**Ward robot: wheeled base with a robot arm**

**Who needs it, and why**
- Hospitals with isolation wards. The doctor scans, swabs and listens from another room, and the robot goes to the bed.
- Each is built to a single hospital's order, two a year. We repair them for ten years, every joint of the arm included, in our own workshop.

**What it does**
- Carries 5 kg at the tool face, gripper included.
- Holds an ultrasound probe downward on a patient 900 mm above the floor, at least 600 mm beyond the robot's own end.
- Pushes with up to 20 N, measured at the tool.
- Grips objects up to 75 mm wide.
- Shows the doctor the bed from at least 1.1 m up.

**Moving about**
- At least 0.45 m/s, turning on the spot, over 20 mm thresholds.
- One stop button halts arm and wheels together, without help from the computer, within 0.2 m.
- Two hours between charges.
- Without power, one nurse frees it without tools and pushes it away.

**Limits**
- 750 mm wide, 1,500 mm long with the arm folded, 1,600 mm high, 150 kg.
- Indoors, wiped with disinfectant. Any cloth comes off for washing without tools.

**Must fit**
- Tool face to ISO 9409-1-50-4-M6.
- Portable scanner, about 350 x 370 mm and 6 kg, with two M6 threads 160 mm apart underneath.
- Its probe: handle 26 x 20 mm, 95 mm long, 2 m cable.

**Cost**
- 40,000 euros a robot without the scanner, and at most 5,000 euros of tooling for the whole product.

**Shop and suppliers**
- A general workshop with machine tools, welding, plastics printers and an electronics bench. Outside firms mould, forge, cast, extrude, cut sheet, coat, and make gears and circuit boards.

**Design reasoning**

**From the bedside to load cases**

1. **Three cases size the robot.** They are the loaded arm stretched over one end, turning on a gripping floor, and a 20 mm threshold. I plan for 120 kg, or 1,180 N; the check at the end also takes the 143 that it may come to.

**Wheels that climb and a base that stands**

2. **Four driven 300 mm wheels, steered by skidding.** At a 20 mm step such a wheel needs a pull of 0.58 of its load. With all the weight on one axle that is 1,180 × 0.58 × 0.15 = 103 N m, or 51 a side. Two driven wheels with 100 mm castors would be simpler to turn, but a castor needs 1.33 of its load, and it swivels under a working arm.

3. **A short wheelbase, 343 mm, on a 472 mm track.** Turning on the spot at a friction of 0.8 takes 0.8 × 1,180 × 171.5/472 × 0.15 = 51 N m a side. One 24 V gearmotor a side gives 35 N m, doubled by 15 to 30 tooth chains to 70, with 120 at peak. Its 400°/s becomes 200°/s at the wheel, or 0.52 m/s. Four wheel motors would need four brakes and four drivers.

4. **The arm stands at the rear, 215 mm behind the middle.** With the probe down, its lens lies 347 mm below the wrist's level. The 817 mm of upper arm and forearm then reach √(817² − 382²) = 722 mm, and the wrist adds 100. The robot ends about 135 mm behind the arm's axis, so some 685 mm remain. An arm in the middle would keep about 470 and miss the 600.

5. **The price is tipping margin.** I estimate 143 N m at the shoulder for the loaded, stretched arm. Its foot stands 43 mm behind the rear axle, which adds 25 × 9.81 × 0.043 = 11. Against these 154 N m, the other 110 kg hold 110 × 9.81 × 0.1715 = 185 from mid-wheelbase. The control box and scanner stand forward and add about 31. The plates of deck and bay add 13.5 × 9.81 × 0.156 = 21, and pendant, computer, posts and cameras 6.5 × 9.81 × 0.55 = 35; battery, inverter, sockets and arm plate take back about 14. The second battery, far forward, adds 5 × 9.81 × 0.71 = 35. That makes 293/154, or 1.9, where I want 1.5 beside a patient. Braking and thresholds eat into it, so the base drives only with the arm folded.

**An arm that we can repair**

6. **Six joints from two modules.** A complete bought arm would be quicker, but its joints go back to its maker. I buy motors, strain wave gears, bearings and the control box, and design the housings, shafts and drive boards myself. Three large modules serve base, shoulder and elbow; three small ones serve the wrist. A planetary gear with 5 arc minutes of play would let the tool move 1.3 mm at 917 mm.

7. **Torque.** The large motor gives 2.4 × 100 × 0.7 = 168 N m through its gear, and the joint is rated at 130, with 157 at peak. The small one gives 0.44 × 100 × 0.7 = 31, for 14 and 28.

8. **Brakes that slip.** A solenoid pin catches a toothed ring on the rotor. The ring is squeezed between dry linings, so a catch at speed doesn't shock the gear. In a large joint, 150 N × 0.3 × 2 × 26 mm × 100 = 234 N m. At a friction of 0.2 it still holds 156; at 0.45 it slips at 351, under the gear's momentary 369.

9. **Wires run through the hollow joints.** Outside they would catch and be hard to wipe. Of the arm's own cables, only the gripper's runs outside. Rubber bands and PTFE rings seal the turning seams, and foam seals the caps.

10. **Links plug together.** Each spigot has 0.02 mm of nominal clearance in its socket, and radial screws clamp the socket's wall on it. The 86/80 mm upper tube sees 143 N m over 15,700 mm³, or 9 MPa.

**Feeling the patient**

11. **A six-axis sensor behind the tool face.** Motor current alone is too coarse: a 30% gear loss on 14 N m, over 347 mm, hides 12 of the 20 N.

12. **A parallel gripper, opening to 85 mm.** An M8 screw of 1.25 pitch locks itself, so a power cut drops nothing. A block on the probe has pockets for the finger tips, so form takes push and twist. When idle, the probe stands in a cup dowelled to the deck.

**Carrying scanner, cameras and power**

13. **An aluminium bay and deck on posts.** In steel the two 908 × 460 × 6 mm plates would add 26 kg, more than the mass margin. A 12 mm plate spreads the arm's moment over four posts. A slotted mast carries the dome camera. Covers of 1.5 mm aluminium close the bay's sides and front: these would be bare, with 230 V behind them, once the drape is off.

14. **Two 25.6 V batteries and an inverter.** The bought control box takes 230 V. The 40 Ah battery lies low and slides out through the front hatch. Alone it would give 512 W for two hours, where the bay can draw 636, so one of 20 Ah, with its plus lead fused at both ends, stands ahead of the control box. Both are charged full before they are first joined.

15. **The stop circuit bypasses the computer.** The safety relay signals the wheel driver directly. Arm and wheels ramp down together; then power goes and the brakes fall in.

16. **A red handle under the deck's rear edge** pulls both gearmotors out of gear by cable, and opens the stop circuit.

**Making two a year**

- Chassis, hatch, side covers and brackets: steel sheet, laser cut and bent. The tub and sides are welded, then coated.
- Deck, bay floor and arm plate: laser-cut aluminium, drilled and tapped. The bay's covers are laser cut from aluminium sheet.
- Joint housings and elbow: sand-cast A356. Four shapes need only patterns, while a single die would break the tooling limit. 
- Foot, tubes, flanges and shafts: turned, with holes drilled in jigs.
- Brake and slide rings: flat, so they are cut from sheet.
- Joint caps: resin prints. Probe cup and grip block: ABS prints.
- Bought: gearmotors, chains, tyres, gears, motors, bearings, sensor, scanner, cameras, electrics.

**Assembly and service**

1. Weld and coat the chassis. Fit axles, battery, electrics, motors and chains.
2. Add wheels, cover plate, riser and bay, then the deck with its mast already screwed on from below. Fit the arm plate, cameras, scanner and probe cup.
3. Build each joint aside, then the arm from its foot outward. Each socket gets its screws and band as it is joined; the caps close last.
4. Fit the gripper, bolt the arm down and plug it in. Screw the bay's covers to the nuts that wait in its posts, and lay the drape.

Side covers between the tyres open on the chains; lifting the motor in its slots tightens both. With an encoder ring and the flange's screws released, a joint's output flange and cable tube draw out together.

**Check against the brief**

- 5 kg: met at the bedside position, at about 143 × 735/917 = 115 N m against 130. Fully stretched, 143 needs more than the rated torque, so that pose is for brief moves only. Held level, the load's centre must also stay close to the tool face: the wrist's 14 N m allow 14/49 = 0.285 m from its first axis, before its own weight.
- 600 mm beyond the end: met, about 685.
- 20 N, measured: the sensor takes 200 N; accuracy to be tested.
- 75 mm grip: met, 85. The fingers close to 0.4 mm, enough for a swab.
- Listening: a speakerphone carries speech; a stethoscope isn't in the model, and the buyer must say if one is meant.
- View from 1.1 m: met, about 1.32.
- 0.45 m/s: met, 0.52. Turning and thresholds: 51 N m a side against 70, or 61 at 143 kg; to be tested.
- Stop in 0.2 m: 0.52²/2 = 0.135 m at 1 m/s² for the wheels; to be tested. The arm misses it at full speed: stretched and at 180°/s, the tool does 2.9 m/s and runs on 0.75 m in the same 0.52 s. The control box must limit it to 0.75 m/s.
- Two hours: to be tested. The two batteries allow 25.6 × 60/2 = 768 W on average, against some 636/0.9 = 707 for the bay with the inverter's losses; worn cells and the wheels' share are still to be checked.
- Pushing without power or tools: provided straight ahead, with the effort to be tested, but missed in turning. That takes 0.8 × 1,403 × 0.1715 = 192 N m, or 315 N at the deck's front end: too much for one nurse, so it needs a castor that lifts one axle.
- Size: met, about 650 wide over the drape, 1,270 long and 1,393 high.
- 150 kg: not yet shown. Outside the arm, bought parts come to 63 kg, and chassis, rims, plates, posts and bay covers to 51; the arm adds 25, screws and cables 3. These 142 become 143 with a rear cover for the bay, and the castor comes on top; to be weighed.
- Washable cloth: met. The drape opens by two tabs and nothing is screwed through it.
- Wiping: missed at the bay, the gripper and the posts. The joints are sealed, and covers close the bay's sides and front, but its rear is open, with 230 V inside. It needs a splash cover there too, which leaves the red handle in reach, lets the gripper's cable run and the speaker be heard, and has vents that still cool the bay. The gripper's open screw needs a boot, and the slots of mast, camera posts and tool post need filler strips. Air now comes in only from the rear, so the heat under drape and covers is to be measured.
- Tool face: four M6 on 50 mm, a 31.5 mm pilot and a 6 mm pin hole, as the standard asks; their H7 limits are still to be set.
- Scanner and probe: met, with screws 160 mm apart, a 26.2 x 20.2 mm sleeve for the handle and room for the 2 m cable.
- Own repair: open for the stator. The rest of a joint's works unscrews, but a burnt stator, which is glued in, may cost its housing; it needs a clamped seat or a glue that heat releases.
- Cost: not costed, neither robot nor tooling; both need quotes before release. Castings from patterns, shared modules, prints and bought drives serve it.

Weak spots:
- The tipping factor is thin and needs a loaded test, also with a brake catching the moving arm. At a friction of 0.45 that puts 351 N m on a base that 293 hold down, so the linings' limit below counts here too.
- Joint travel is limited only in software. Hard stops must be added, to save the wires inside.
- Brake torque shifts as linings wear; a shim resets it.
- A large spigot's screws hold about 8 × 4,000 × 0.15 × 0.052 = 250 N m, so a brake that grips harder also loads the clocking pin. At the same pull, the twelve M4 screws at the gear's output would hold only 12 × 4,000 × 0.15 × 0.0285 = 205 N m against the brake's 234. They are of class 10.9 and tightened to 4 N m: at 5,000 N each they hold 257, though a brake at a friction of 0.45 could still make that joint slip. Linings must be found that stay between 0.2 and 0.32, or 250 N m.
- If one wheel hangs free, its neighbour takes 120 N m. Through the key alone, 12,000 N over 14 × 2.5 mm is 343 MPa, too much for the aluminium rim. The wheel nut is therefore tightened to 50 N m: it clamps with 20,800 N, friction on its two faces carries 20,800 × 0.15 × 0.019 = 59 N m, and the key's share falls to 174 MPa. A loose nut would overload the rim.

Not yet in the model:
- The bay's rear cover: it holds up the robot's release.
- The castor, the gripper's boot, the filler strips, the joints' hard stops and a stator seat that can be released: so do these.
- Aerials above the deck for the router, on leads through the deck's grommet: bay floor, deck, covers and control box shut it in metal, which weakens the doctor's radio link. They hold up the release too, and the link is to be tested from the other room.

design.py (build123d, millimetres) builds the pieces and their assembly, and ends with product, the parts list, where each made piece names the folder of its shop programs. Its other words: bodies: what moves as one, the first standing still; joins: how the copies of a body hold; joints: a tree, each at 0 in the pose drawn; loops: pins that close a linkage; couples: gears, screws, belts and cables; rolls: how it runs on the floor; cables: drawn only; order: each copy with the way it comes from, and how far; show: about six seconds of the product at work; along: threaded on before the wire is fixed; yearly: how many are made in a year; spec: the ratings, loads, sizes and flows of such a product; drives: what moves each axis; tools: tool points with their payload; tolerances: datums, sizes and fits that matter, by piece. Part 1 of 5:

FILE: design.py
"""Ward telemedicine robot: a six-axis collaborative arm with a gripper on a skid-steered base."""
import functools
import math
from collections import defaultdict, namedtuple
from types import SimpleNamespace as Sizes

from build123d import *


# ---- Base: +x is the rear, which carries the arm
WHEELBASE, TYRE_D, TYRE_W, TYRE_AT, TREAD_BLOCKS = 343, 300, 88, 56, 36  # TYRE_AT: from the chassis wall
AXLE_Z = TYRE_D / 2
CHASSIS_L, CHASSIS_W, CHASSIS_LOW, CHASSIS_TOP = 520, 360, 70, 362
TUB_T, SIDE_T, BRACKET_T, SIDE_FLANGE = 2, 3, 5, 34
TUB_FLOOR = CHASSIS_LOW + TUB_T
RIM_D, BEAD_D, BARREL_D, RIM_IN, RIM_OUT, RIM_LIP = 172, 152, 144, 20, 92, 6  # 6 inch bead seat
TYRE_BORE = 148  # before it is stretched on
HUB_D, HUB_IN, HUB_OUT, SPOKES, SPOKE_W, WINDOW_R = 42, 30, 54, 8, 5, 6.5
AXLE_D, AXLE_END, COLLAR_D, AXLE_THREAD, AXLE_TIP = 20, -70, 26, 12, 77
WHEEL_WASHER, AXLE_WASHER = (13, 30, 6), (8.4, 23, 4)  # DIN 7349 and DIN 6340
KEY_W, KEY_L, KEY_FLOOR, KEY_TOP = 6, 20, 6.5, 12.8  # DIN 6885 A 6 x 6
AXLE_BEARING = (20, 42, 12)  # 6004
BOSS_D, BOSS_IN, BOSS_OUT, BOSS_FLANGE, BOSS_FLANGE_T, BOSS_PCD = 54, -40, 12, 88, 10, 72
PITCH, TEETH, AXLE_TEETH, LINKS, ROLLER = 9.525, 15, 30, 64, 6.35  # ISO 606 chain 06B-1
SPROCKET_T, SPROCKET_HUB, AXLE_SPROCKET_HUB, SPROCKET_L, SPROCKET_GAP = 5.3, 34, 45, 25, 6
PITCH_R, AXLE_PITCH_R = (PITCH / 2 / math.sin(math.pi / n) for n in (TEETH, AXLE_TEETH))
CHAIN_SPREAD = 0  # each straight run's angle to the line of centres
for _ in range(6):
    CHAIN_LINKS = (LINKS - (TEETH + AXLE_TEETH) / 2 - (AXLE_TEETH - TEETH) * CHAIN_SPREAD / 180) / 2  # in a straight run
    CHAIN_SPREAD = math.degrees(math.atan2(AXLE_PITCH_R - PITCH_R, CHAIN_LINKS * PITCH))
CHAIN_RUN = math.hypot(CHAIN_LINKS * PITCH, AXLE_PITCH_R - PITCH_R)
CHAIN_SLOPE = math.degrees(math.acos(WHEELBASE / 2 / CHAIN_RUN))
MOTOR_Z = AXLE_Z + CHAIN_RUN * math.sin(math.radians(CHAIN_SLOPE))
SPROCKET_AT = BOSS_IN - SPROCKET_GAP  # the axle sprocket's outer end
CHAIN_PLANES = (SPROCKET_AT - SPROCKET_T / 2, SPROCKET_AT - SPROCKET_L + SPROCKET_T / 2)
BRACKET_Y, BRACKET_W, BRACKET_FOOT, BRACKET_TOP, MOTOR_BOLTS, TAKE_UP = 82, 130, 50, 322, 64, 12
STAYS, STAY_L, MOTOR_WASHER = ((-55, 310), (55, 310)), CHASSIS_W // 2 - SIDE_T - BRACKET_Y - BRACKET_T, (6.4, 18, 1.6)
BRACKET_BOLTS = [(x, 30) for x in (-48, 0, 48)]
BATTERY, STRAP_X, STRAP_W, STRAP_FOOT = (370, 140, 115), 125, 25, 26
BATTERY_PLUG, BATTERY_PLUG_IN, BATTERY_PLUG_Z = (64, 46, 20), 24, 78  # length, width, height; in the front end
BATTERY_X, FOAM_T, FOAM_GAP, STOP_W, STOP_H, STOP_BOLTS = 40, 4, 3, 100, 40, ((16, -30), (16, 30))
WINDOW_W, WINDOW_TOP, HATCH_LAP = 270, 335, 28  # the service opening in the front wall
HATCH_BOLTS = [(side * (WINDOW_W / 2 + 15), z) for side in (-1, 1) for z in (100, 195, 290)]
KEY_SWITCH, CHARGE_SOCKET = (91, 233), (-45, 205)  # y, z on the rear wall and on the hatch
SIDE_WINDOW, SIDE_COVER, SIDE_WINDOW_Z = (110, 100), (150, 124), 245  # the opening in front of each motor's sprockets and clamp screws
SIDE_COVER_Z, SIDE_COVER_BOLTS = 240, ((0, 185), (-65, 285), (65, 285))  # between the tyres
PLATE_T, PLATE_W, PLATE_FOLD, NOSE_ANGLE, NOSE_SIDE, NOSE_TIP = 3, 560, 285, 45, 25, 70
RISER_W, RISER_H, RISER_T, RISER_SPACER = 40, 50, 3, (7, 12)
RISER_Z = CHASSIS_TOP + PLATE_T
RISER_Y, RISER_X, RISER_MID = (CHASSIS_W - RISER_W) / 2, (CHASSIS_L - RISER_W) / 2, 90
RISER_BOLTS = [(x, y) for x in (-RISER_X, -RISER_MID, RISER_MID, RISER_X) for y in (-RISER_Y, RISER_Y)]
CABLE_WAY, CABLE_WAY_D, EARTH_AT = (160, 72), 44, (228, 135)
ENTRIES = {0: (13, 3), 45: (13, 2.5), 75: (17, 3), 105: (13, 7), 140: (17, 5), 175: (13, 7), 205: (17, 4), 235: (13, 2.5), 270: (17, 5), 300: (13, 4), 330: (17, 5)}  # the cables that rise there; angle: radius, diameter
GEARBOX, LEVER_AT, LEVER_SPINDLE, LEVER_BAR = (92, 92, 76), -38, 12, (10, 66, 4)  # a gearmotor's case, and the freewheel lever on top of it
LEVER_ARM, LEVER_H, LEVER_LUG, LEVER_SWING, SHEATH, INNER_WIRE = 28, 10, 42, 35, 5, 1.5  # a Bowden cable pulls that lever

# ---- Bay, deck and mast
DECK_FRONT, DECK_REAR, DECK_W, DECK_T, DECK_CORNER, DECK_Z = -610, 298, 460, 6, 8, 690
BAY_Z = RISER_Z + RISER_H + DECK_T
POST, POST_Y, POST_XS = 25, 212, (-590, 160, 268)
CORNER, CORNER_W, CORNER_T, CORNER_HOLE = 17, 20, 3, 10.5  # the bracket at the foot of each rear post
POST_L = DECK_Z - DECK_T - BAY_Z
COVER_T, COVER_GAP, COVER_BOLT = 1.5, 1, POST_L / 2 - 20  # the bay's splash covers: thickness, gap at each edge, screws from mid-height
ARM_X, ARM_PLATE_FRONT, ARM_PLATE_T, ARM_WAY_D = 215, 132, 12, 50
ARM_Z = DECK_Z + ARM_PLATE_T
MAST, MAST_AT, MAST_L = 20, (-597, 25), 688
STAND, STAND_L, STANDS_AT, TOOL_POST_AT, TOOL_POST_L = 40, 273, ((-567, -15), (-567, 130)), (-523, 28), 300
SHELF_T, CAMERA_BAR, CAMERA_BAR_Y, CAMERA_SCREWS = 6, (36, 220, 30), 56, (10, 45)
HEAD_PLATE, HEAD_AT, DOME_AT, DOME_SCREWS = (152, 90, 5), (-537, 25), (-525, 25), 30
GUARD_W, GUARD_H, GUARD_GRIP, GUARD_L = 18, 34, 5, 94
PENDANT, PENDANT_AT, CLIP_Z, CLIP_W, CLIP_WING = (42, 280, 210), (MAST_AT[0] - MAST / 2 - 0.5, 48, 853), 862, 36, 50
# Slotted profiles: opening, lip, width behind the lip, depth, tap in the core
SLOTS = {20: (6.2, 1.8, 11, 6.1, 5), 25: (6.2, 2, 13, 7.5, 6), 40: (8.2, 4, 20, 12.2, 8)}
SCANNER_AT, SCANNER_W, SCANNER_FRONT, SCANNER_BACK, SCANNER_H, LID_H, LID_LEAN = -289, 346, -172, 186, 52, 280, 19
SCANNER_FOOT, SCANNER_FOOT_Y, PROBE_PLUG, PROBE_PLUG_AT = (296, 250), 40, (24, 56, 34), (117, 28)
CLOTH, DRAPE_EASE = 2, 2  # DRAPE_EASE: from the cloth to what stands through it
DRAPE_SLITS, SLIT_FROM, SLIT_W, DRAPE_TAB, DRAPE_TAB_Y = (-555, -290), 140, 1, (50, 25, 1.5), 210  # from the mast and from the scanner to the far hem
POST_GUARD, POST_GUARD_GRIP = (44, 44, 16), 6
# The handle that puts both gearmotors in freewheel hangs under the deck's rear edge, behind the drape
RELEASE_AT, RELEASE_BODY, RELEASE_EARS, RELEASE_DROP, RELEASE_DRUM, RELEASE_BAR, RELEASE_SWING = (272, -90), (-44, 26, 22, 50), (-30, 17), 24, 16, (90, 12, 10), 60
# Bought cases with screw flanges in the bay: size, place
CASES = {"Control box": ((460, 423, 254), (-125, -10)), "Inverter": ((75, 190, 165), (178, -100)), "Computer": ((150, 150, 55), (-480, 125)),
         "Router": ((50, 110, 32), (-440, -90)), "Residual breaker": ((40, 80, 70), (258, -132)), "Socket strip": ((42, 190, 40), (228, 95)),
         "Second battery": ((90, 190, 180), (-541, -95))}
# Bought cases on the side plates, just behind the hatch: size, side, x and z
TUB_CASES = {"Contactor": ((46, 60, 62), -1, (-215, 240)), "Wheel driver": ((50, 160, 70), -1, (-165, 305)),
             "Main contactor": ((46, 70, 62), 1, (-210, 240)), "Fuse block": ((46, 90, 36), 1, (-200, 305))}
ARM_PLUG, ARM_PLUG_Z, BAY_EARTH, DECK_EARTH = (23, 28, 55), 640, (175, 125), (240, -120)  # the plug's thread, diameter and length
SCANNER_BOLTS = [(-410, y) for y in (-40, 120)]  # its cart threads
TERMINAL_ROWS, TERMINAL_PITCH, TERMINAL_H, CASE_FLANGE = 20, 14, 5, 3
SPEAKER_AT, PLUG_YS, PLUG_H, PLUG_PINS = (268, -32), (-66, -22, 22), 62, (19, 4.8, 19)  # pins: apart, across, long

# ---- Arm
SHOULDER_Z, SHOULDER_OFFSET, UPPER_ARM, FOREARM, FOREARM_OFFSET, WRIST_OFFSET, WRIST, FLANGE = 162.5, 138, 425, 392, 7, 133, 100, 100
BASE_TURN, SHOULDER_TURN, ELBOW_TURN, WRIST_TURN, TOOL_TURN = -11, 32.5, -59.5, 27, -36
RIM_SLANT, SEAM, RADIALS, CAP_WALL, CAP_BEAD, BOARD_T, STAR_T, STAR_TEETH, SLIDE_T = 15, 1, 8, 2.4, 2.5, 1.6, 1.5, 6, 0.8
MOTOR_RING_T, OUTPUT_RING_T, GASKET_T, GASKET_GAP, LINER_T = 2, 5, 1.5, 1, 0.4
MOTOR_RING_GAP, OUTPUT_RING_GAP = 1.6, 1.4  # from the board: 0.5 of air over the read heads
THRUST_T, FRICTION_T, PRESSURE_T, SHIM_T, HUB_L, HUB_PILOT, WAVE_SQUEEZE = 1, 0.5, 0.8, 0.3, 5, 1.4, 0.2  # the brake's slip clutch
CLOCK_PIN = 4  # a pin in each spigot enters a slot in its socket, under the band
FIT, SPIGOT_PLAY, PRESS = 0.04, 0.15, 0.02  # clearance of a pilot and of a bonded spigot; interference of a bearing's seat
SOCKET_FIT = 0.02  # clearance of a link's spigot: the radial screws (10.9; M4 at 3.2 N m, M3 at 1.4) clamp the socket's wall on it, dry
SOCKET_LIMITS, SPIGOT_LIMITS = {"Large": [-0.009, 0.027], "Small": [-0.01, 0.021]}, "js6"  # they leave the play of H7 on h6
ROTOR_PRESS, ROTOR_FIT, BEARING_FLOAT = 0.01, 0.02, 0.04  # interference at the rotor's thin-section bearings; play of its pilots at the gear, and of its rear bearing's outer ring
BAND_STRETCH, BAND_SQUEEZE = 1.4, (0.2, 0.6)  # a sealing band is that much tighter than its step, and longer at its shoulder and at its mouth
# A joint module lies along z, its output toward +z and its branch toward +x.
LARGE = Sizes(
    name="Large", rated=130, peak=157, d=120, end=61, branch_d=116, branch=76, rim=44, cap=68, cap_d=108, band=12.5, radial=6.5, step_d=113, socket=104, socket_depth=12, screw=4,
    gear_d=115, gear_flange=9, gear_pcd=102, gear_n=12, body_d=90, body=27.5, gear_out=21, gear_l=55.5, bore=29, shaft_d=35,
    out_d=76, out_pcd=57, in_d=42, in_pcd=35.5, gear_screw=16, out_screw=12, radial_screw=12, pin=12, pin_depth=8,
    stator_d=85, stack=23, winding=5.5, gap_d=63, rotor_bore=51, winding_d=82, stack_past=-1, rotor_screw=50, rear=-23,
    bearing=(50, 62, 6), preload=(56, 61.6, 0.5, 1), thrust=25, tube_bearing=(20, 27, 4), tube_wall=1.5, room_d=110, plate_d=100, post_r=46, post=15,
    star_d=78, star_root=60, wave=(46, 58, 0.6, 1.4), squeeze=150, hub_flats=43.5, motor_ring=(44, 56), output_ring=45, head_r=18.4, way=(49.5, 28, 14, -44), shift=0,
    coil=(14, 16, 28), coil_watts=(12, 1), brake_pin=(5, 20), brake_r=37, brake_angle=180, brake_ears=16,
    amps=21, wire=2.5, bus=2.5, phase_wire=2.8, lead_r=45, lead_hole=7.5, lead_angle=257, edge_r=52.7, loop=19,
    plug=23, plug_in=10, plug_z=2.6, phase_z=4.1, power_pitch=5, phase_pitch=6.2, notch=5.5, bus_ports=((38, -6), (10, 43)), brake_port=(38, 212),
    branch_port=((48, 12.5), -35), tube_port=((-27.5, 17.5), 215), plus_side=-1, motor_port=(50, -45))
SMALL = Sizes(
    name="Small", rated=14, peak=28, d=78, end=50, branch_d=76, branch=49, rim=29.5, cap=52, cap_d=70, band=9.5, radial=4.5, step_d=73, socket=66, socket_depth=10, screw=3,
    gear_d=74, gear_flange=7, gear_pcd=64, gear_n=8, body_d=54, body=26, gear_out=19, gear_l=52.5, bore=14, shaft_d=18,
    out_d=45, out_pcd=34, in_d=27, in_pcd=20.5, gear_screw=12, out_screw=10, radial_screw=10, pin=8, pin_depth=5,
    stator_d=50, stack=14, winding=3.5, gap_d=37, rotor_bore=30, winding_d=48, stack_past=2, rotor_screw=35, rear=-17,
    bearing=(25, 32, 4), preload=(27.5, 31.6, 0.25, 1), thrust=12, tube_bearing=(10, 15, 4), tube_wall=1, room_d=71, plate_d=66, post_r=29.5, post=10,
    star_d=51.5, star_root=36, wave=(29, 34.6, 0.3, 1.4), squeeze=30, hub_flats=27, motor_ring=(27, 35), output_ring=30, head_r=11.2, way=(32.5, 22, 8, -28), shift=0,
    coil=(11, 12, 20), coil_watts=(8, 0.6), brake_pin=(4, 14), brake_r=24.7, brake_angle=58, brake_ears=20,
    amps=4, wire=1.6, bus=2, phase_wire=1.2, lead_r=29, lead_hole=4.5, lead_angle=145, edge_r=34.2, loop=14,
    plug=8, plug_in=0, plug_z=1, phase_z=1, power_pitch=2, phase_pitch=2, notch=4.2, bus_ports=((21, -7), (2, -21)), brake_port=(23, 208),
    branch_port=((31.8, 10), 0), tube_port=((0, 17.2), 270), plus_side=1, motor_port=(32.2, 0))
# wave, preload: a spring's bore, diameter, thickness and working height; squeeze, thrust: its newtons there. stack_past: how far the stator's stack reaches past the end of the gear's input.
# coil: the solenoid's radial depth, width and length; coil_watts: pulling and holding; brake_ears: degrees from its pin to each screw. The brake's and the leads' angles are counted on the board.
# plug: from a socket's pins to its plug's back; plug_in: on from there to the wire's end. A port on the drive board: where the wires turn up or down, and the way that they leave their plug.
PLATE_FLANGE, PLATE_BOSS, PLATE_LIP, LOWER_POST, POST_ANGLES = 3, 1, 1, 12, (0, 120, 240)
BRAKE_STROKE, BRAKE_FOOT, BRAKE_SPACER, BRAKE_CLEAR = 2.5, 2, (3.2, 5, 5), 0.8  # BRAKE_CLEAR: from the solenoid to the board
LEAD_BUSH_L, LEAD_BUSH_WALL, LEAD_WAY = 8, 0.5, 10.4  # the sleeve that leads the motor's wires past the brake's teeth, and their channel in the housing
BUS_PLUG_H, BRAKE_PLUG_H, BRAKE_PITCH, BRAKE_WIRE, PLUG_RUN = 7, 8, 2, 0.8, 3  # on the drive board; PLUG_RUN: wire diameters from a plug to its corner
for j in (LARGE, SMALL):
    j.out = j.end + SEAM  # the gear's output face
    j.seat = j.out - j.gear_out
    j.input = j.out + 1 - j.gear_l
    j.stack_top = j.input + j.stack_past
    j.collar = max(j.input + 2.5, j.stack_top + 1.5)  # the rotor shaft's end at the gear
    j.lip = j.rear - j.bearing[2] - j.preload[3]  # the preload washer's seat in the end plate
    j.shelf = j.lip - PLATE_LIP + PLATE_BOSS + PLATE_FLANGE  # the end plate's seat
    j.tail = j.lip - PLATE_LIP - 0.5  # the rotor shaft's end
    j.star = j.tail - THRUST_T - FRICTION_T - STAR_T  # the brake ring's far face
    j.pressure = j.star - FRICTION_T - PRESSURE_T  # the pressure plate's far face
    j.spring = j.pressure - j.wave[3] - SHIM_T  # the hub's flange
    j.hub = j.tail - THRUST_T - HUB_L  # the seat of the rotor's screws
    j.board = j.shelf - PLATE_FLANGE - LOWER_POST
    j.tube_end = j.board - BOARD_T - OUTPUT_RING_GAP - OUTPUT_RING_T
    j.boss = j.board - BOARD_T - j.post  # the cap's screw bosses
# Wrist 1 is the small module in a longer housing.
LONG = Sizes(**{**vars(SMALL), "shift": WRIST_OFFSET - FOREARM_OFFSET - WRIST})
FOOT_D, FOOT_RIM, FOOT_PCD, FOOT_LUG, FOOT_POCKET, FOOT_BORE, DOWEL_PCD = 149, 20, 132, 14, 18, 110, 128
FOOT_H = SHOULDER_Z - LARGE.out
UPPER_TUBE_D, UPPER_TUBE_BORE, FLARE_D, FLARE_L = 86, 80, 114, 20
FORE_TUBE_D, FORE_TUBE_BORE, FORE_TUBE_SEAT, SLEEVE_BORE, SLEEVE_COLLAR, SLEEVE_IN = 75, 69, 70, 54, 2, 20
ELBOW_BRANCH, STRAP_AT, GRIP_CABLE = 82, 120, 4.5
# The elbow's sections: x and z at its back and in its throat, half its width, wall
ELBOW_ROWS = [((-58, -55), (58, -55), 58, 9), ((-52, -26), (58, -50), 56, 7), ((-31, 4), (59, -45), 51, 6), ((-1, 26), (61, -41), 45, 6), ((34, 36), (64, -39), 40, 7), ((69, 38), (69, -38), 38, 8)]
ELBOW_FACE = LARGE.out + FOREARM_OFFSET - SHOULDER_OFFSET
FORE_TUBE_L = FOREARM - ELBOW_BRANCH - SMALL.branch - 2 * SLEEVE_COLLAR
TOOL_D, TOOL_FACE_D, TOOL_PILOT, TOOL_PCD, TOOL_SOCKET_Z, TOOL_STEP = 75, 63, 31.5, 50, 68, 4  # ISO 9409-1-50-4-M6
TOOL_CEILING, TOOL_SUPPLY, TOOL_SUPPLY_X, TOOL_GAP = 74, (13.7, 23.8, 8.5), -17, 0.5
SENSOR_Z, SENSOR_D, SENSOR_T, SENSOR_HUB, SENSOR_PCDS = 78, 60, 10, (32, 2), (46, 20)  # the six-axis force sensor in the tool flange
TOOL_PLATE_Z = SENSOR_Z + SENSOR_T + SENSOR_HUB[1] / 2
TOOL_SEAL, TOOL_SEAL_Z, TOOL_GROOVE = (60, 1.5), 94, (2, 0.7)  # an O-ring, squeezed by a fifth, in a groove of that width and depth

# ---- Gripper: z runs from the tool face to the finger tips, x is the way it opens
COUPLING_H, PALM_Z, PALM_T, PALM_W, PALM_WIDE, PALM_END, PALM_SLOT = 24, 12, 22, 30, 37, 97, 55
PALM_BOLTS, PALM_SCREW_X, PALM_SCREW_ZS, LAMP_Z = ((-10, 18), (10, 18)), 24, (29, 48), 38
GRIP_MOTOR, GRIP_MOTOR_Z, LEAD, NUT = (36, 28), 24, 1.25, (36, 22, 12)
OUTER_PIVOT, INNER_PIVOT, LINK_L, LINK_T, LINK_R, PIN = (30, 73), (13, 91), 55, 12, 5.5, 4
KNUCKLE, NUT_PIN_X, FORK_ANGLE, FORK_L = ((26, 8), (17, 38)), 13, 28, 22
FINGER_T, FINGER_L, PAD_X, PAD_T, PAD_L, OPENING, GRIPPED = 22, 36, 11, 2, 26, 85, 16
PROBE_AT, PROBE_TOP, PROBE_L, HANDLE, BLOCK_L, REST_T = (6, 27), 152, 95, (26, 20), 48, 8
POCKET_W, POCKET_WALL, POCKET_PLAY, POCKET_LEAD = 32, 3.5, 0.15, 1.5  # the grip block's pockets for the finger tips
REST_H, REST_EAR, REST_BOLT, REST_PLAY = 36, 6, 23, 0.8
REST_PIN, REST_PIN_X = (4, 12), 20
SADDLE, SADDLE_AT, SADDLE_FOOT, SADDLE_CABLE = (14, 12, 16), 7, 3, 9.5  # the cable's clip on the coupling


def link_swing(gap):
    return math.degrees(math.asin((gap / 2 + PAD_X - INNER_PIVOT[0]) / LINK_L))


def nut_height(gap):
    return OUTER_PIVOT[1] + (OUTER_PIVOT[0] - NUT_PIN_X) * math.tan(math.radians(link_swing(gap) - FORK_ANGLE))


def at(origin, z, x=None):
    return Plane(origin, x_dir=x, z_dir=z).location


# ---- The frames of the arm's links, of the gripper and of the probe in its rest
FLIP, ABOVE, BELOW, ACROSS, BACK = Rot(180, 0, 0), (0, 0, 1), (0, 0, -1), (0, 1, 0), (0, -1, 0)
MOUNT = Pos(ARM_X, 0, ARM_Z)
shoulder = MOUNT * Pos(0, 0, SHOULDER_Z) * Rot(0, 0, BASE_TURN)
upper = shoulder * Rot(0, SHOULDER_TURN, 0)
fore = upper * Pos(0, 0, UPPER_ARM) * Rot(0, ELBOW_TURN, 0)
wrist = fore * Pos(-FOREARM, 0, 0) * Rot(0, WRIST_TURN, 0)
tool = wrist * at((-WRIST, -WRIST_OFFSET, 0), BELOW, (1, 0, 0)) * Rot(0, 0, TOOL_TURN)
GRIP = tool * Pos(0, 0, FLANGE)
PROBE = GRIP * Pos(*PROBE_AT, PROBE_TOP)
REST = PROBE * Pos(0, 0, PROBE_L + REST_T) * FLIP
REST_BOLTS = [tuple(round(v, 2) for v in (REST * Pos(0, y)).position)[:2] for y in (-REST_BOLT, REST_BOLT)]
REST_PINS = [tuple(round(v, 2) for v in (REST * Pos(x, 0)).position)[:2] for x in (-REST_PIN_X, REST_PIN_X)]
RELEASE = at((*RELEASE_AT, DECK_Z - DECK_T), BELOW, BACK)
RELEASE_BOLTS = [(RELEASE_EARS[0], side * RELEASE_EARS[1]) for side in (-1, 1)]

# ---- Features that many pieces share
UP = (Align.CENTER, Align.CENTER, Align.MIN)
DOWN = (Align.CENTER, Align.CENTER, Align.MAX)
COARSE = {2: 0.4, 3: 0.5, 4: 0.7, 5: 0.8, 6: 1, 8: 1.25, 12: 1.75}
CLEAR = {2: 2.4, 3: 3.4, 4: 4.5, 5: 5.5, 6: 6.6, 8: 9}
Drilling = namedtuple("Drilling", "at along d depth tap thread sink ream pocket fine", defaults=(0, 0, 0, False, None, 0))


def polar(r, angle, *z):
    return (r * math.cos(math.radians(angle)), r * math.sin(math.radians(angle)), *z)


def spaced(n, first=None):
    """n even angles, straddling the x axis unless the first is given."""
    return [(180 / n if first is None else first) + 360 * k / n for k in range(n)]


def tapped(at, along, m, thread, through=False):
    depth = thread + (0 if through else 3 * COARSE[m])
    return Drilling(at, along, {8: 6.8}.get(m, round(m - COARSE[m], 2)), depth, m, thread)


def clearance(at, along, m, depth, sunk=None, pocket=None):
    """A screw's hole; sunk: how far a countersunk head lies below the face; pocket: depth of a counterbore."""
    return Drilling(at, along, CLEAR[m], depth, sink=0 if sunk is None else 2.24 * m + 2 * sunk, pocket=pocket and (1.5 * m + 2, pocket))


def reamed(at, along, d, depth):
    return Drilling(at, along, d, depth, ream=True)


def drill(holes):
    """Cuts the holes into the part that is being built."""
    tools = []
    for h in holes:
        r = h.d / 2
        side = [(h.tap / 2, -1), (h.tap / 2, h.thread), (r, h.thread)] if h.tap else [(r, -1)]
        if h.sink:
            side = [(h.sink / 2, -1), (h.sink / 2, 0), (r, h.sink / 2 - r)]
        if h.pocket:
            side = [(h.pocket[0] / 2, -1), (h.pocket[0] / 2, h.pocket[1]), (r, h.pocket[1])]
        side = side[:2] if h.tap and h.thread >= h.depth else side + [(r, h.depth)]
        tip = h.depth + 0.3 * h.d * h.ream
        outline = Wire.make_polygon([(x, 0, z) for x, z in [(0, -1), *side, (0, tip)]])
        tools.append(Plane(h.at, z_dir=h.along).location * Solid.revolve(Face(outline), 360, Axis.Z))
    add(tools, mode=Mode.SUBTRACT)


def threads(holes):
    return [{"male": False, "d": h.tap, "pitch": h.fine or COARSE[h.tap], "from": list(h.at), "to": list(Vector(h.at) + Vector(h.along) * h.thread)} for h in holes if h.tap]


def outline(corners, plane=Plane.XY):
    """A closed sketch through corners (u, v); a third number chamfers that corner, or rounds it if negative."""
    points, rounds = [], []
    for before, corner, after in zip(corners[-1:] + corners[:-1], corners, corners[1:] + corners[:1]):
        here, size = Vector(corner[:2]), corner[2] if len(corner) > 2 else 0
        points += [here + (Vector(other[:2]) - here).normalized() * size for other in (before, after)] if size > 0 else [here]
        rounds += [(here, -size)] * (size < 0)
    with BuildSketch(plane) as sketch:
        Polygon(*[(p.X, p.Y) for p in points][::1 if sum(p.cross(q).Z for p, q in zip(points, points[1:] + points[:1])) > 0 else -1], align=None)
        for here, radius in rounds:
            fillet(sketch.vertices().sort_by_distance(here)[0], radius)
    return sketch.sketch


def half_section(*corners):
    """The sketch (radius, z) of a round piece."""
    return outline(list(corners), Plane.XZ)


def folded(line, t):
    """The edge view (x, z) of a sheet: one face follows the line, the metal lies to its left, inside radii are one thickness."""
    points = [Vector(p) for p in line]
    ways = [(b - a).normalized() for a, b in zip(points, points[1:])]
    near, far = [], []
    for p, before, after in zip(points, ways[:1] + ways, ways + ways[-1:]):
        turn, mean = before.cross(after).Z, (before + after) / (1 + before.dot(after))
        radii = (0, 0) if abs(turn) < 1e-6 else (2 * t, t) if turn > 0 else (t, 2 * t)
        near.append((p.X, p.Y, -radii[0]))
        far.append((p.X - mean.Y * t, p.Y + mean.X * t, -radii[1]))
    return outline(near + far[::-1], Plane.XZ)


def make_ring(bore, d, height):
    with BuildPart() as ring:
        Cylinder(d / 2, height, align=UP)
        Hole(bore / 2)
    return ring.part


# ---- Standard parts
HEADS = {2: (3.8, 1.5), 3: (5.5, 2.5), 4: (7, 3), 5: (8.5, 4), 6: (10, 5), 8: (13, 6)}  # ISO 4762: head, key
SCREW_NORMS = {"Cap screw": "ISO4762", "Countersunk screw": "ISO10642", "Button screw": "ISO7380", "Set screw": "ISO4026"}


def make_screw(kind, m, length):
    r, (head, key) = m / 2, HEADS[m]
    top, shape = {"Cap screw": (m, [(head / 2, m, 0.08 * m), (head / 2, 0), (r, 0)]),
                  "Countersunk screw": (0, [(1.12 * m, 0), (r, -0.62 * m)]),
                  "Button screw": (0.55 * m, [(0.4 * m, 0.55 * m), (0.72 * m, 0.36 * m), (0.875 * m, 0.1 * m), (0.875 * m, 0), (r, 0)]),
                  "Set screw": (0, [(r, 0)])}[kind]
    with BuildPart() as screw:
        revolve(half_section((0, top), *shape, (r, -length, 0.1 * m), (0, -length)), Axis.Z)
        with BuildSketch(Plane.XY.offset(top)):
            RegularPolygon((key if kind == "Cap screw" else 0.5 * m if kind == "Set screw" else 0.64 * m) / 2, 6, major_radius=False)
        extrude(amount=-0.4 * m, mode=Mode.SUBTRACT)
    return screw.part


def make_dowel(d, length):
    with BuildPart() as pin:
        revolve(half_section((0, 0), (d / 2, 0, 0.1 * d), (d / 2, length, 0.1 * d), (0, length)), Axis.Z)
    return pin.part


def make_lock_nut():
    with BuildPart() as nut:
        with BuildSketch():
            RegularPolygon(9, 6, major_radius=False)
        extrude(amount=10.8)
        Cylinder(8.2, 14.4, align=UP)
        Hole(AXLE_THREAD / 2)
    return nut.part


CLINCH = {5: (6.4, 8.7, 2), 6: (8.7, 11, 4)}  # shank, body, height


def make_clinch_nut(m):
    shank, body, height = CLINCH[m]
    with BuildPart() as nut:
        revolve(half_section((m / 2, -0.9), (shank / 2, -0.9), (shank / 2, 0), (body / 2, 0), (body / 2, height), (m / 2, height)), Axis.Z)
    return nut.part


def make_standoff(length):
    with BuildPart() as post:
        with BuildSketch():
            RegularPolygon(2.75, 6, major_radius=False)
        extrude(amount=length)
        Cylinder(1.5, 8, align=DOWN)
        with Locations((0, 0, length)):
            Hole(1.5, 8)
    return post.part


def make_stay():
    with BuildPart() as stay:
        with BuildSketch():
            RegularPolygon(5, 6, major_radius=False)
        extrude(amount=STAY_L)
        drill(STAY_HOLES)
    return stay.part


STAY_HOLES = [tapped((0, 0, z), (0, 0, way), 6, 14) for z, way in ((0, 1), (STAY_L, -1))]


def make_bearing_ring(size, inner):
    bore, d, width = size
    split = bore + 0.32 * (d - bore)
    return make_ring(bore, split, width) if inner else make_ring(split + 0.2, d, width)


def make_rotor_bearing_ring(size, inner):
    """Its balls carry the preload from groove to groove; they are drawn as one hoop on the inner ring"""
    bore, d, width = size
    with BuildPart() as ring:
        add(make_bearing_ring(size, inner))
        with Locations((0, 0, width / 2)):
            Torus((bore + d) / 4, (d - bore) / 8 + (0 if inner else 0.1), mode=Mode.ADD if inner else Mode.SUBTRACT)
    return ring.part


PARALLEL_KEY_B = 6  # width
PARALLEL_KEY_H = 6  # height
PARALLEL_KEY_L = 20  # length over the round ends
PARALLEL_KEY_CHAMFER = 0.3  # chamfer of the long edges


def make_parallel_key_key():
    with BuildPart() as key:
        with BuildSketch():
            SlotOverall(PARALLEL_KEY_L, PARALLEL_KEY_B)
        extrude(amount=PARALLEL_KEY_H)
        chamfer(key.faces().sort_by(Axis.Z)[0].edges() + key.faces().sort_by(Axis.Z)[-1].edges(), PARALLEL_KEY_CHAMFER)
    return key.part


SLOT_NUTS = {STAND: (13, 4.5, 2.5, 20), POST: (10, 3.5, 1.5, 12)}  # width, depth behind the lip, nose, length


def make_slot_nut(size):
    (width, depth, nose, length), neck = SLOT_NUTS[size], SLOTS[size][0] / 2 - 0.2
    half = [(width / 2, -depth, depth - 2.5), (width / 2, 0), (neck, 0), (neck, nose)]
    with BuildPart() as nut:
        extrude(outline(half + [(-x, *rest) for x, *rest in half[::-1]], Plane.XZ), length / 2, both=True)
        Hole(2.5)
    return nut.part


def make_corner_bracket():
    """Its heel lies along y; a rib runs down each side."""
    with BuildPart() as bracket:
        extrude(outline([(0, 0), (CORNER, 0), (CORNER, CORNER_T), (CORNER_T, CORNER), (0, CORNER)], Plane.XZ), CORNER_W / 2, both=True)
        with Locations((CORNER_T, 0, CORNER_T)):
            Box(CORNER, CORNER_W - 5, CORNER, align=(Align.MIN, Align.CENTER, Align.MIN), mode=Mode.SUBTRACT)
        drill([clearance((CORNER_HOLE, 0, CORNER_T), (0, 0, -1), 5, CORNER_T + 1), clearance((CORNER_T, 0, CORNER_HOLE), (-1, 0, 0), 5, CORNER_T + 1)])
    return bracket.part


# ---- Chassis
TUB_LINE = [(-CHASSIS_L / 2, CHASSIS_TOP), (-CHASSIS_L / 2, CHASSIS_LOW), (CHASSIS_L / 2, CHASSIS_LOW), (CHASSIS_L / 2, CHASSIS_TOP)]
SIDE_LINE = [(0, TUB_FLOOR), (0, CHASSIS_TOP), (-SIDE_FLANGE, CHASSIS_TOP)]
BRACKET_LINE = [(0, BRACKET_TOP), (0, TUB_FLOOR), (BRACKET_FOOT, TUB_FLOOR)]
STRAP_Y, STRAP_TOP = BATTERY[1] / 2 + FOAM_GAP, TUB_FLOOR + BATTERY[2] + FOAM_GAP
STRAP_LINE = [(-STRAP_Y - STRAP_FOOT, TUB_FLOOR), (-STRAP_Y, TUB_FLOOR), (-STRAP_Y, STRAP_TOP), (STRAP_Y, STRAP_TOP), (STRAP_Y, TUB_FLOOR), (STRAP_Y + STRAP_FOOT, TUB_FLOOR)]
STRAP_BOLT = STRAP_Y + STRAP_FOOT - 10
STOP_LINE = [(0, TUB_FLOOR + STOP_H), (0, TUB_FLOOR), (STOP_BOLTS[0][0] + 9, TUB_FLOOR)]
STOPS = [Pos(BATTERY_X, 0) * Rot(0, 0, turn) * Pos(BATTERY[0] / 2 + FOAM_GAP, 0) for turn in (0, 180)]
FLOOR_NUTS = [EARTH_AT] + [tuple((stop * Pos(*p)).position)[:2] for stop in STOPS for p in STOP_BOLTS]
NOSE = polar(NOSE_TIP, NOSE_ANGLE)
PLATE_LINE = [(-PLATE_FOLD - NOSE[0], CHASSIS_TOP - NOSE[1]), (-PLATE_FOLD, CHASSIS_TOP), (PLATE_FOLD, CHASSIS_TOP), (PLATE_FOLD + NOSE[0], CHASSIS_TOP - NOSE[1])]


def case_screws(size):
    return [(0, side * (size[1] / 2 - 12)) for side in (-1, 1)]


def wall_seat(case):
    """The frame of a case on a side plate's inner face."""
    _, side, (x, z) = TUB_CASES[case]
    return at((x, side * (CHASSIS_W / 2 - SIDE_T), z), (0, -side, 0), ABOVE)


def make_chassis_tub():
    with BuildPart() as tub:
        extrude(folded(TUB_LINE, TUB_T), CHASSIS_W / 2, both=True)
        floor = [((x, side * (BRACKET_Y + y)), 6) for x, y in BRACKET_BOLTS for side in (-1, 1)]
        floor += [((x, y), 5) for x in (-STRAP_X, STRAP_X) for y in (-STRAP_BOLT, STRAP_BOLT)]
        drill([clearance((*at, CHASSIS_LOW), (0, 0, 1), m, TUB_T + 1) for at, m in floor] + [Drilling((*at, CHASSIS_LOW), (0, 0, 1), CLINCH[5][0], TUB_T + 1) for at in FLOOR_NUTS])
        drill([Drilling((CHASSIS_L / 2, *KEY_SWITCH), (-1, 0, 0), 22.4, TUB_T + 1)])
        with BuildSketch(Plane.YZ.offset(-CHASSIS_L / 2)):  # the battery slides out here
            with Locations((0, WINDOW_TOP / 2)):
                RectangleRounded(WINDOW_W, WINDOW_TOP, 10)
        extrude(amount=4 * TUB_T, mode=Mode.SUBTRACT)
        drill([Drilling((-CHASSIS_L / 2, *at), (1, 0, 0), CLINCH[5][0], TUB_T + 1) for at in HATCH_BOLTS])
    return tub.part


def make_hatch():
    """It lies flat: x and y are the robot's y and z"""
    top = WINDOW_TOP + HATCH_LAP / 2
    with BuildPart() as hatch:
        with BuildSketch():
            with Locations((0, (CHASSIS_LOW + top) / 2)):
                RectangleRounded(WINDOW_W + 2 * HATCH_LAP, top - CHASSIS_LOW, 6)
        extrude(amount=TUB_T)
        drill([clearance((*at, 0), (0, 0, 1), 5, TUB_T + 1) for at in HATCH_BOLTS] + [Drilling((*CHARGE_SOCKET, 0), (0, 0, 1), 20.4, TUB_T + 1)])
    return hatch.part


def make_wall(way):
    """The near (-1) or far (1) side plate. Its outer face lies on x = 0; y runs along the chassis."""
    half = CHASSIS_L / 2 - TUB_T
    with BuildPart() as side:
        extrude(folded(SIDE_LINE, SIDE_T), half, both=True)
        chamfer(side.edges().filter_by(Axis.X).group_by(Axis.Z)[0], TUB_T)
        for y in (-WHEELBASE / 2, WHEELBASE / 2):
            drill([Drilling((0, y, AXLE_Z), (-1, 0, 0), BOSS_D + 0.3, SIDE_T + 1)])
            drill([clearance((0, y + u, AXLE_Z + v), (-1, 0, 0), 6, SIDE_T + 1) for u, v in (polar(BOSS_PCD / 2, a) for a in spaced(4))])
        drill([Drilling((-RISER_W / 2, x, CHASSIS_TOP), (0, 0, -1), CLINCH[6][0], SIDE_T + 1) for x, y in RISER_BOLTS if y > 0])
        drill([clearance((0, *at), (-1, 0, 0), 6, SIDE_T + 1) for at in STAYS])
        with BuildSketch(Plane.YZ):
            with Locations((0, SIDE_WINDOW_Z)):
                RectangleRounded(*SIDE_WINDOW, 8)
        extrude(amount=-SIDE_T, mode=Mode.SUBTRACT)
        drill([Drilling((0, *at), (-1, 0, 0), CLINCH[5][0], SIDE_T + 1) for at in SIDE_COVER_BOLTS])
        drill([clearance((0, y - way * x, z), (-1, 0, 0), 5, SIDE_T + 1) for size, on, (x, z) in TUB_CASES.values() if on == way for _, y in case_screws(size)])
    return side.part


def make_side_plate():
    return make_wall(-1)


def make_far_side_plate():
    return make_wall(1)


def make_side_cover():
    """It lies flat: x and y are the robot's x and z. With it off, the chains are oiled, and the motor is levered up from the sill and clamped"""
    with BuildPart() as cover:
        with BuildSketch():
            with Locations((0, SIDE_COVER_Z)):
                RectangleRounded(*SIDE_COVER, 6)
        extrude(amount=TUB_T)
        drill([clearance((*at, 0), (0, 0, 1), 5, TUB_T + 1) for at in SIDE_COVER_BOLTS])
    return cover.part


MOTOR_HOLES = [(u * MOTOR_BOLTS / 2, v * MOTOR_BOLTS / 2) for u in (-1, 1) for v in (-1, 1)]


def make_motor_bracket():
    """Lifting the motor in the slots tightens both of its chains"""
    with BuildPart() as bracket:
        extrude(folded(BRACKET_LINE, BRACKET_T), BRACKET_W / 2, both=True)
        with BuildSketch(Plane.YZ):
            with Locations((0, MOTOR_Z)):
                SlotCenterToCenter(TAKE_UP, 40, rotation=90)
                with Locations(*MOTOR_HOLES):
                    SlotCenterToCenter(TAKE_UP, CLEAR[6], rotation=90)
        extrude(amount=BRACKET_T, mode=Mode.SUBTRACT)
        drill([Drilling((y, x, TUB_FLOOR), (0, 0, 1), CLINCH[6][0], BRACKET_T + 1) for x, y in BRACKET_BOLTS] + [clearance((0, *at), (1, 0, 0), 6, BRACKET_T + 1) for at in STAYS])
    return bracket.part


def make_battery_strap():
    with BuildPart() as strap:
        extrude(folded(STRAP_LINE, TUB_T), STRAP_W / 2, both=True)
        drill([Drilling((x, 0, TUB_FLOOR), (0, 0, 1), CLINCH[5][0], TUB_T + 1) for x in (-STRAP_BOLT, STRAP_BOLT)])
    return strap.part


def make_battery_pad():
    with BuildPart() as pad:
        Box(STRAP_W, STOP_W, FOAM_T, align=UP)
    return pad.part


def make_battery_stop():
    with BuildPart() as stop:
        extrude(folded(STOP_LINE, TUB_T), STOP_W / 2, both=True)
        drill([clearance((*at, TUB_FLOOR), (0, 0, 1), 5, TUB_T + 1) for at in STOP_BOLTS])
    return stop.part


def make_yellow_plate():
    with BuildPart() as plate:
        extrude(folded(PLATE_LINE, PLATE_T), PLATE_W / 2, both=True)
        for turn in (0, 180):
            flap = Plane(Rot(0, 0, turn) * Pos(PLATE_FOLD, 0, CHASSIS_TOP) * Rot(0, NOSE_ANGLE, 0))
            for side in (-1, 1):
                corner = [(NOSE_TIP, 0), (NOSE_SIDE, side * PLATE_W / 2), (NOSE_SIDE, side * PLATE_W), (NOSE_TIP + 5, side * PLATE_W), (NOSE_TIP + 5, 0)]
                extrude(outline(corner, flap), 2 * PLATE_T, both=True, mode=Mode.SUBTRACT)
        drill([clearance((*at, RISER_Z), (0, 0, -1), 6, PLATE_T + 1) for at in RISER_BOLTS] + [Drilling((*CABLE_WAY, RISER_Z), (0, 0, -1), CABLE_WAY_D, PLATE_T + 1)])
    return plate.part


RISER_RAIL = (CHASSIS_L - 2 * RISER_W, RISER_MID)  # length, bolts from the middle
RISER_END = (CHASSIS_W, RISER_Y)


def riser_holes(bolt):
    """The top wall passes a spacer, through which the bolt clamps"""
    return [Drilling((x, 0, side * RISER_H / 2), (0, 0, -side), d, RISER_T + 1) for x in (-bolt, bolt) for side, d in ((1, RISER_SPACER[1] + 0.5), (-1, CLEAR[6]))]


def make_riser(length, bolt):
    with BuildPart() as tube:
        Box(length, RISER_W, RISER_H)
        Box(length, RISER_W - 2 * RISER_T, RISER_H - 2 * RISER_T, mode=Mode.SUBTRACT)
        drill(riser_holes(bolt))
    return tube.part


# ---- Wheel units: z runs outward from the chassis wall, x toward the keys
AXLE_HOUSING_HOLES = [tapped(polar(BOSS_PCD / 2, a, -SIDE_T), (0, 0, -1), 6, BOSS_FLANGE_T, through=True) for a in spaced(4)]


def make_axle_housing():
    r, seat, width, back = BOSS_D / 2, (AXLE_BEARING[1] - PRESS) / 2, AXLE_BEARING[2], -SIDE_T - BOSS_FLANGE_T
    with BuildPart() as housing:
        revolve(half_section((seat, BOSS_IN, 0.5), (r, BOSS_IN, 1), (r, back), (BOSS_FLANGE / 2, back, 0.5), (BOSS_FLANGE / 2, -SIDE_T, 0.5), (r, -SIDE_T), (r, BOSS_OUT, 1),
                             (seat, BOSS_OUT, 0.5), (seat, BOSS_OUT - width), (seat - 2.5, BOSS_OUT - width), (seat - 2.5, BOSS_IN + width), (seat, BOSS_IN + width)), Axis.Z)
        drill(AXLE_HOUSING_HOLES)
    return housing.part


AXLE_KEYS = (SPROCKET_AT - SPROCKET_L / 2 + 0.5, (HUB_IN + HUB_OUT) / 2 - 0.5)
AXLE_HOLES = [tapped((0, 0, AXLE_END), (0, 0, 1), 8, 18)]


def make_axle():
    r, shoulder = AXLE_D / 2, HUB_OUT - 1
    with BuildPart() as axle:
        revolve(half_section((0, AXLE_END), (r, AXLE_END, 0.5), (r, BOSS_OUT), (COLLAR_D / 2, BOSS_OUT), (COLLAR_D / 2, HUB_IN), (r - FIT / 2, HUB_IN),
                             (r - FIT / 2, shoulder, 0.5), (AXLE_THREAD / 2, shoulder), (AXLE_THREAD / 2, AXLE_TIP, 1.2), (0, AXLE_TIP)), Axis.Z)
        with BuildSketch(Plane.YZ.offset(KEY_FLOOR)):
            with Locations(*[(0, z) for z in AXLE_KEYS]):
                SlotOverall(KEY_L, KEY_W, rotation=90)
        extrude(amount=KEY_W, mode=Mode.SUBTRACT)
        drill(AXLE_HOLES)
    return axle.part


def make_spacer(length):
    with BuildPart() as spacer:
        revolve(half_section((AXLE_D / 2 + 0.1, 0, 0.3), (COLLAR_D / 2, 0, 0.3), (COLLAR_D / 2, length), (AXLE_D / 2 + 0.1, length)), Axis.Z)
    return spacer.part


BEARING_GAP = BOSS_OUT - BOSS_IN - 2 * AXLE_BEARING[2]


def rim_window():
    """The opening between two spokes."""
    with BuildSketch() as window:
        Circle(BARREL_D / 2)
        apex = polar(SPOKE_W / 2 / math.sin(math.pi / SPOKES), 180 / SPOKES)
        with Locations(apex):
            Polygon((0, 0), (RIM_D, 0), polar(RIM_D, 360 / SPOKES), align=None, mode=Mode.INTERSECT)
        corners = window.vertices().sort_by_distance((0, 0, 0))
        fillet(corners[1:], WINDOW_R)
        fillet(window.vertices().sort_by_distance((0, 0, 0))[0], WINDOW_R + 1.5)
    return window.sketch


def make_rim():
    r, bead, barrel = RIM_D / 2, BEAD_D / 2, BARREL_D / 2 + 0.5
    with BuildPart() as rim:
        revolve(half_section((AXLE_D / 2, HUB_IN, 0.5), (barrel, HUB_IN), (barrel, RIM_IN, 1), (r, RIM_IN, 1), (r, RIM_IN + RIM_LIP), (bead, RIM_IN + RIM_LIP),
                             (bead, RIM_OUT - RIM_LIP), (r, RIM_OUT - RIM_LIP), (r, RIM_OUT, 1), (barrel + 1, RIM_OUT), (barrel - 4, RIM_OUT - 12),
                             (HUB_D / 2, HUB_OUT + 3), (HUB_D / 2 - 3, HUB_OUT), (AXLE_D / 2, HUB_OUT, 0.5)), Axis.Z)
        with BuildSketch(Plane.XY.offset(RIM_IN)):
            with PolarLocations(0, SPOKES):
                add(rim_window())
            with Locations((KEY_TOP / 2, 0)):
                Rectangle(KEY_TOP, KEY_W)
        extrude(amount=RIM_OUT - RIM_IN, mode=Mode.SUBTRACT)
    return rim.part


def make_tyre():
    r, w, bead, lip = TYRE_D / 2, TYRE_W / 2, TYRE_BORE / 2, (RIM_OUT - RIM_IN) / 2 - RIM_LIP
    side = [(bead, lip), (RIM_D / 2 + 0.5, lip), (RIM_D / 2 + 2, w - 6), (r - 40, w, -40), (r - 6, w - 4, -14), (r, 14, -60)]
    with BuildPart() as tyre:
        revolve(half_section(*side, *[(p[0], -p[1], *p[2:]) for p in side[::-1]]), Axis.Z)
        for z in (-22, 0, 22):  # ring grooves
            revolve(half_section((r - 7 + 2 * (z == 0), z - 1.5), (r + 1, z - 2), (r + 1, z + 2), (r - 7 + 2 * (z == 0), z + 1.5)), Axis.Z, mode=Mode.SUBTRACT)
        for z, first, height, depth in ((-35, 0, 24, 11), (-11, 0.5, 21, 4.5), (11, 0, 21, 4.5), (35, 0.5, 24, 11)):  # staggered cross grooves
            with Locations((0, 0, z)):
                with PolarLocations(r, TREAD_BLOCKS, start_angle=(first + 0.25) * 360 / TREAD_BLOCKS):
                    Box(2 * depth, 4.5, height, mode=Mode.SUBTRACT)
    return tyre.part


# The rollers are counted from where the upper run leaves the motor's sprocket; one of them lies on top of that sprocket.
FIRST_ROLLER = (CHAIN_SPREAD - CHAIN_SLOPE) * TEETH / 360
AXLE_GAP = (CHAIN_SLOPE - CHAIN_SPREAD - 180 + (FIRST_ROLLER - CHAIN_LINKS) * 360 / AXLE_TEETH) % (360 / AXLE_TEETH)  # from the axle sprocket's keyway to a tooth gap
SPROCKET_HOLES = [tapped((SPROCKET_HUB / 2, 0, SPROCKET_L / 2), (-1, 0, 0), 6, SPROCKET_HUB / 2 - KEY_TOP, through=True)]


def make_sprocket(teeth, hub, gap=0, holes=()):
    """Teeth about z = 0, hub toward +z, keyway toward +x"""
    with BuildPart() as sprocket:
        with BuildSketch(Plane.XY.offset(-SPROCKET_T / 2)):
            Circle(PITCH * (0.5 + 1 / math.tan(math.pi / teeth)) / 2)
            with PolarLocations(PITCH / 2 / math.sin(math.pi / teeth), teeth, start_angle=gap):
                Circle(0.505 * ROLLER, mode=Mode.SUBTRACT)
                Polygon((-1.2, -2.9), (3, -4.7), (3, 4.7), (-1.2, 2.9), align=None, mode=Mode.SUBTRACT)
        extrude(amount=SPROCKET_T)
        with Locations((0, 0, -SPROCKET_T / 2)):
            Cylinder(hub / 2, SPROCKET_L, align=UP)
        Hole(AXLE_D / 2)
        with Locations((KEY_TOP / 2, 0)):
            Box(KEY_TOP, KEY_W, 3 * SPROCKET_L, mode=Mode.SUBTRACT)
        if holes:
            drill(holes)
    return sprocket.part

def chain_roller(s):
    """The middle of the roller that lies s pitches along the chain."""
    axle, top, wrap = Vector(CHAIN_RUN, 0), 90 + CHAIN_SPREAD, AXLE_TEETH * (0.5 + CHAIN_SPREAD / 180)
    if s < CHAIN_LINKS:
        return Vector(polar(PITCH_R, top)) + polar(s * PITCH, CHAIN_SPREAD)
    if s < CHAIN_LINKS + wrap:
        return axle + polar(AXLE_PITCH_R, top - (s - CHAIN_LINKS) * 360 / AXLE_TEETH)
    if s < 2 * CHAIN_LINKS + wrap:
        return axle + polar(AXLE_PITCH_R, -top) + polar((s - CHAIN_LINKS - wrap) * PITCH, 180 - CHAIN_SPREAD)
    return Vector(polar(PITCH_R, top + (LINKS - s) * 360 / TEETH))


def make_chain():
    """From the motor's sprocket at the origin to the axle's on +x; the link plates are drawn as two bands"""
    axle, top = Vector(CHAIN_RUN, 0), 90 + CHAIN_SPREAD
    with BuildPart() as chain:
        for more, mode in ((4.1, Mode.ADD), (-4.1, Mode.SUBTRACT)):
            small, big = PITCH_R + more, AXLE_PITCH_R + more
            with BuildSketch():
                with BuildLine():
                    near = ThreePointArc(polar(small, -top), (-small, 0), polar(small, top))
                    far = ThreePointArc(axle + polar(big, top), axle + (big, 0), axle + polar(big, -top))
                    Line(near @ 1, far @ 0)
                    Line(far @ 1, near @ 0)
                make_face()
            extrude(amount=5.4, both=True, mode=mode)
        Box(4 * CHAIN_RUN, 4 * AXLE_PITCH_R, 5.72, mode=Mode.SUBTRACT)
        with Locations(*[chain_roller((k + FIRST_ROLLER) % LINKS) for k in range(LINKS)]):
            Cylinder(ROLLER / 2, 6)
    return chain.part


# Gearmotor: the output runs along +z from the mounting face, the motor along +x
GEARMOTOR_HOLES = [tapped((*at, 0), (0, 0, -1), 6, 14) for at in MOTOR_HOLES]
MOTOR_PLANES = [CHASSIS_W / 2 + z - BRACKET_Y for z in CHAIN_PLANES]
MOTOR_KEYS = (MOTOR_PLANES[0] + SPROCKET_L / 2 - SPROCKET_T / 2, MOTOR_PLANES[1] - SPROCKET_L / 2 + SPROCKET_T / 2)


LEVER_SEAT = at((0, GEARBOX[1] / 2, LEVER_AT), ACROSS, (1, 0, 0))


def make_gearmotor():
    with BuildPart() as motor:
        Box(*GEARBOX, align=DOWN)
        fillet(motor.edges().filter_by(Axis.Z), 10)
        with Locations(Plane((GEARBOX[0] / 2, 6, -41), z_dir=(1, 0, 0))):
            Cylinder(38, 130, align=UP)  # armature
            Cylinder(33, 170, align=UP)  # brake
            Cylinder(22, 190, align=UP)  # encoder
        for turn in (0, 180):  # a lug for the freewheel cable's sheath, for either hand
            lug = LEVER_SEAT * Rot(0, 0, turn) * Pos(LEVER_LUG, -LEVER_ARM, LEVER_H)
            with Locations(lug * Pos(0, 0, 6)):
                Box(8, 12, 22, align=DOWN)
            drill([Drilling(point(lug, 4, 0, 0), heading(lug, (-1, 0, 0)), INNER_WIRE + 0.5, 9, pocket=(SHEATH + 0.2, 4))])
        with Locations(*[LEVER_SEAT * Rot(0, 0, turn) * Pos(side * (LEVER_BAR[0] / 2 + 2), -LEVER_ARM / 2) for side, turn in ((-1, 0), (1, LEVER_SWING))]):  # the lever's stops
            Cylinder(2, LEVER_H + 2, align=UP)
        with Locations(LEVER_SEAT):
            Hole(LEVER_SPINDLE / 2 + 0.05, 10)
        Hole(AXLE_D / 2 + 0.05, 60)
        drill(GEARMOTOR_HOLES)
    return motor.part


def make_freewheel_lever():
    """Turned against its spring, it takes the output out of gear, so that the robot can be pushed with its brakes on"""
    with BuildPart() as lever:
        with Locations((0, 0, LEVER_H)):
            Box(*LEVER_BAR)
            Cylinder(LEVER_SPINDLE / 2, LEVER_H + 9.9, align=DOWN)
    return lever.part


RELEASE_WIRES = [(y, RELEASE_DROP - RELEASE_DRUM) for y in (-3.5, 3.5)]


def make_freewheel_control():
    """It hangs from z = 0. The handle swings in its slot from +x toward +z, and the cables enter from -x"""
    (back, front, width, height), (reach, thick, deep) = RELEASE_BODY, RELEASE_BAR
    with BuildPart() as control:
        with Locations(((back + front) / 2, 0)):
            Box(front - back, width, height, align=UP)
        chamfer(control.edges().filter_by(Axis.Y).group_by(Axis.Z)[-1], 6)
        with BuildSketch():
            SlotCenterPoint((RELEASE_EARS[0], 0), RELEASE_BOLTS[1], 12)
        extrude(amount=CASE_FLANGE)
        with BuildSketch(Plane.XZ):
            with Locations((0, RELEASE_DROP)):
                Circle(RELEASE_DRUM + 1)
                heel = Vector(polar(deep / 2, RELEASE_SWING + 90))
                Polygon((0, -deep / 2), (reach, -deep / 2), heel + Vector(polar(reach, RELEASE_SWING)), heel, align=None)
        extrude(amount=thick / 2 + 0.1, both=True, mode=Mode.SUBTRACT)
        drill([clearance((*p, CASE_FLANGE), (0, 0, -1), 5, CASE_FLANGE + 1) for p in RELEASE_BOLTS] + [Drilling((0, -width / 2, RELEASE_DROP), ACROSS, 6.1, width + 1)]
              + [Drilling((back, *p), (1, 0, 0), INNER_WIRE + 0.5, -back, pocket=(SHEATH + 0.2, 8)) for p in RELEASE_WIRES])
    return control.part


def make_freewheel_handle():
    """Its drum winds up both cables"""
    reach, thick, deep = RELEASE_BAR
    with BuildPart() as handle:
        Cylinder(RELEASE_DRUM, thick)
        Cylinder(3, RELEASE_BODY[2])
        Box(reach - 5, deep, thick, align=(Align.MIN, Align.CENTER, Align.CENTER))
        revolve(outline([(reach / 2, 0), (reach, 0), (reach, 9, -4), (reach / 2, 9, -2)]), Axis.X)
    return handle.part


def make_gearmotor_shaft():
    with BuildPart() as shaft:
        revolve(half_section((0, -59.9), (AXLE_D / 2, -59.9), (AXLE_D / 2, MOTOR_KEYS[0] + 14, 1), (0, MOTOR_KEYS[0] + 14)), Axis.Z)
        with BuildSketch(Plane.YZ.offset(KEY_FLOOR)):
            with Locations(*[(0, z) for z in MOTOR_KEYS]):
                SlotOverall(KEY_L, KEY_W, rotation=90)
        extrude(amount=KEY_W, mode=Mode.SUBTRACT)
    return shaft.part


def make_battery():
    with BuildPart() as battery:
        Box(*BATTERY, align=UP)
        fillet(battery.edges().filter_by(Axis.Z), 6)
        with Locations((-BATTERY[0] / 2, 0, BATTERY_PLUG_Z)):  # its keyed socket faces the hatch
            Box(2 * BATTERY_PLUG_IN, BATTERY_PLUG[1] + SPIGOT_PLAY, BATTERY_PLUG[2] - 2 * PRESS, mode=Mode.SUBTRACT)
    return battery.part


def make_battery_plug():
    """Its contacts look toward -z"""
    length, width, height = BATTERY_PLUG
    with BuildPart() as plug:
        Box(width, height, length, align=UP)
        chamfer(plug.edges().group_by(Axis.Z)[0], 1)
    return plug.part


def tub_case_holes(size):
    return [tapped((*at, 0), (0, 0, 1), 5, 12) for at in case_screws(size)]


def make_tub_case(size):
    with BuildPart() as case:
        Box(*size, align=UP)
        fillet(case.edges().filter_by(Axis.Z), 4)
        with Locations((0, 0, size[2])):
            with GridLocations(TERMINAL_ROWS, TERMINAL_PITCH, 2, size[1] // 16):
                Cylinder(3.5, TERMINAL_H, align=UP)
        drill(tub_case_holes(size))
    return case.part
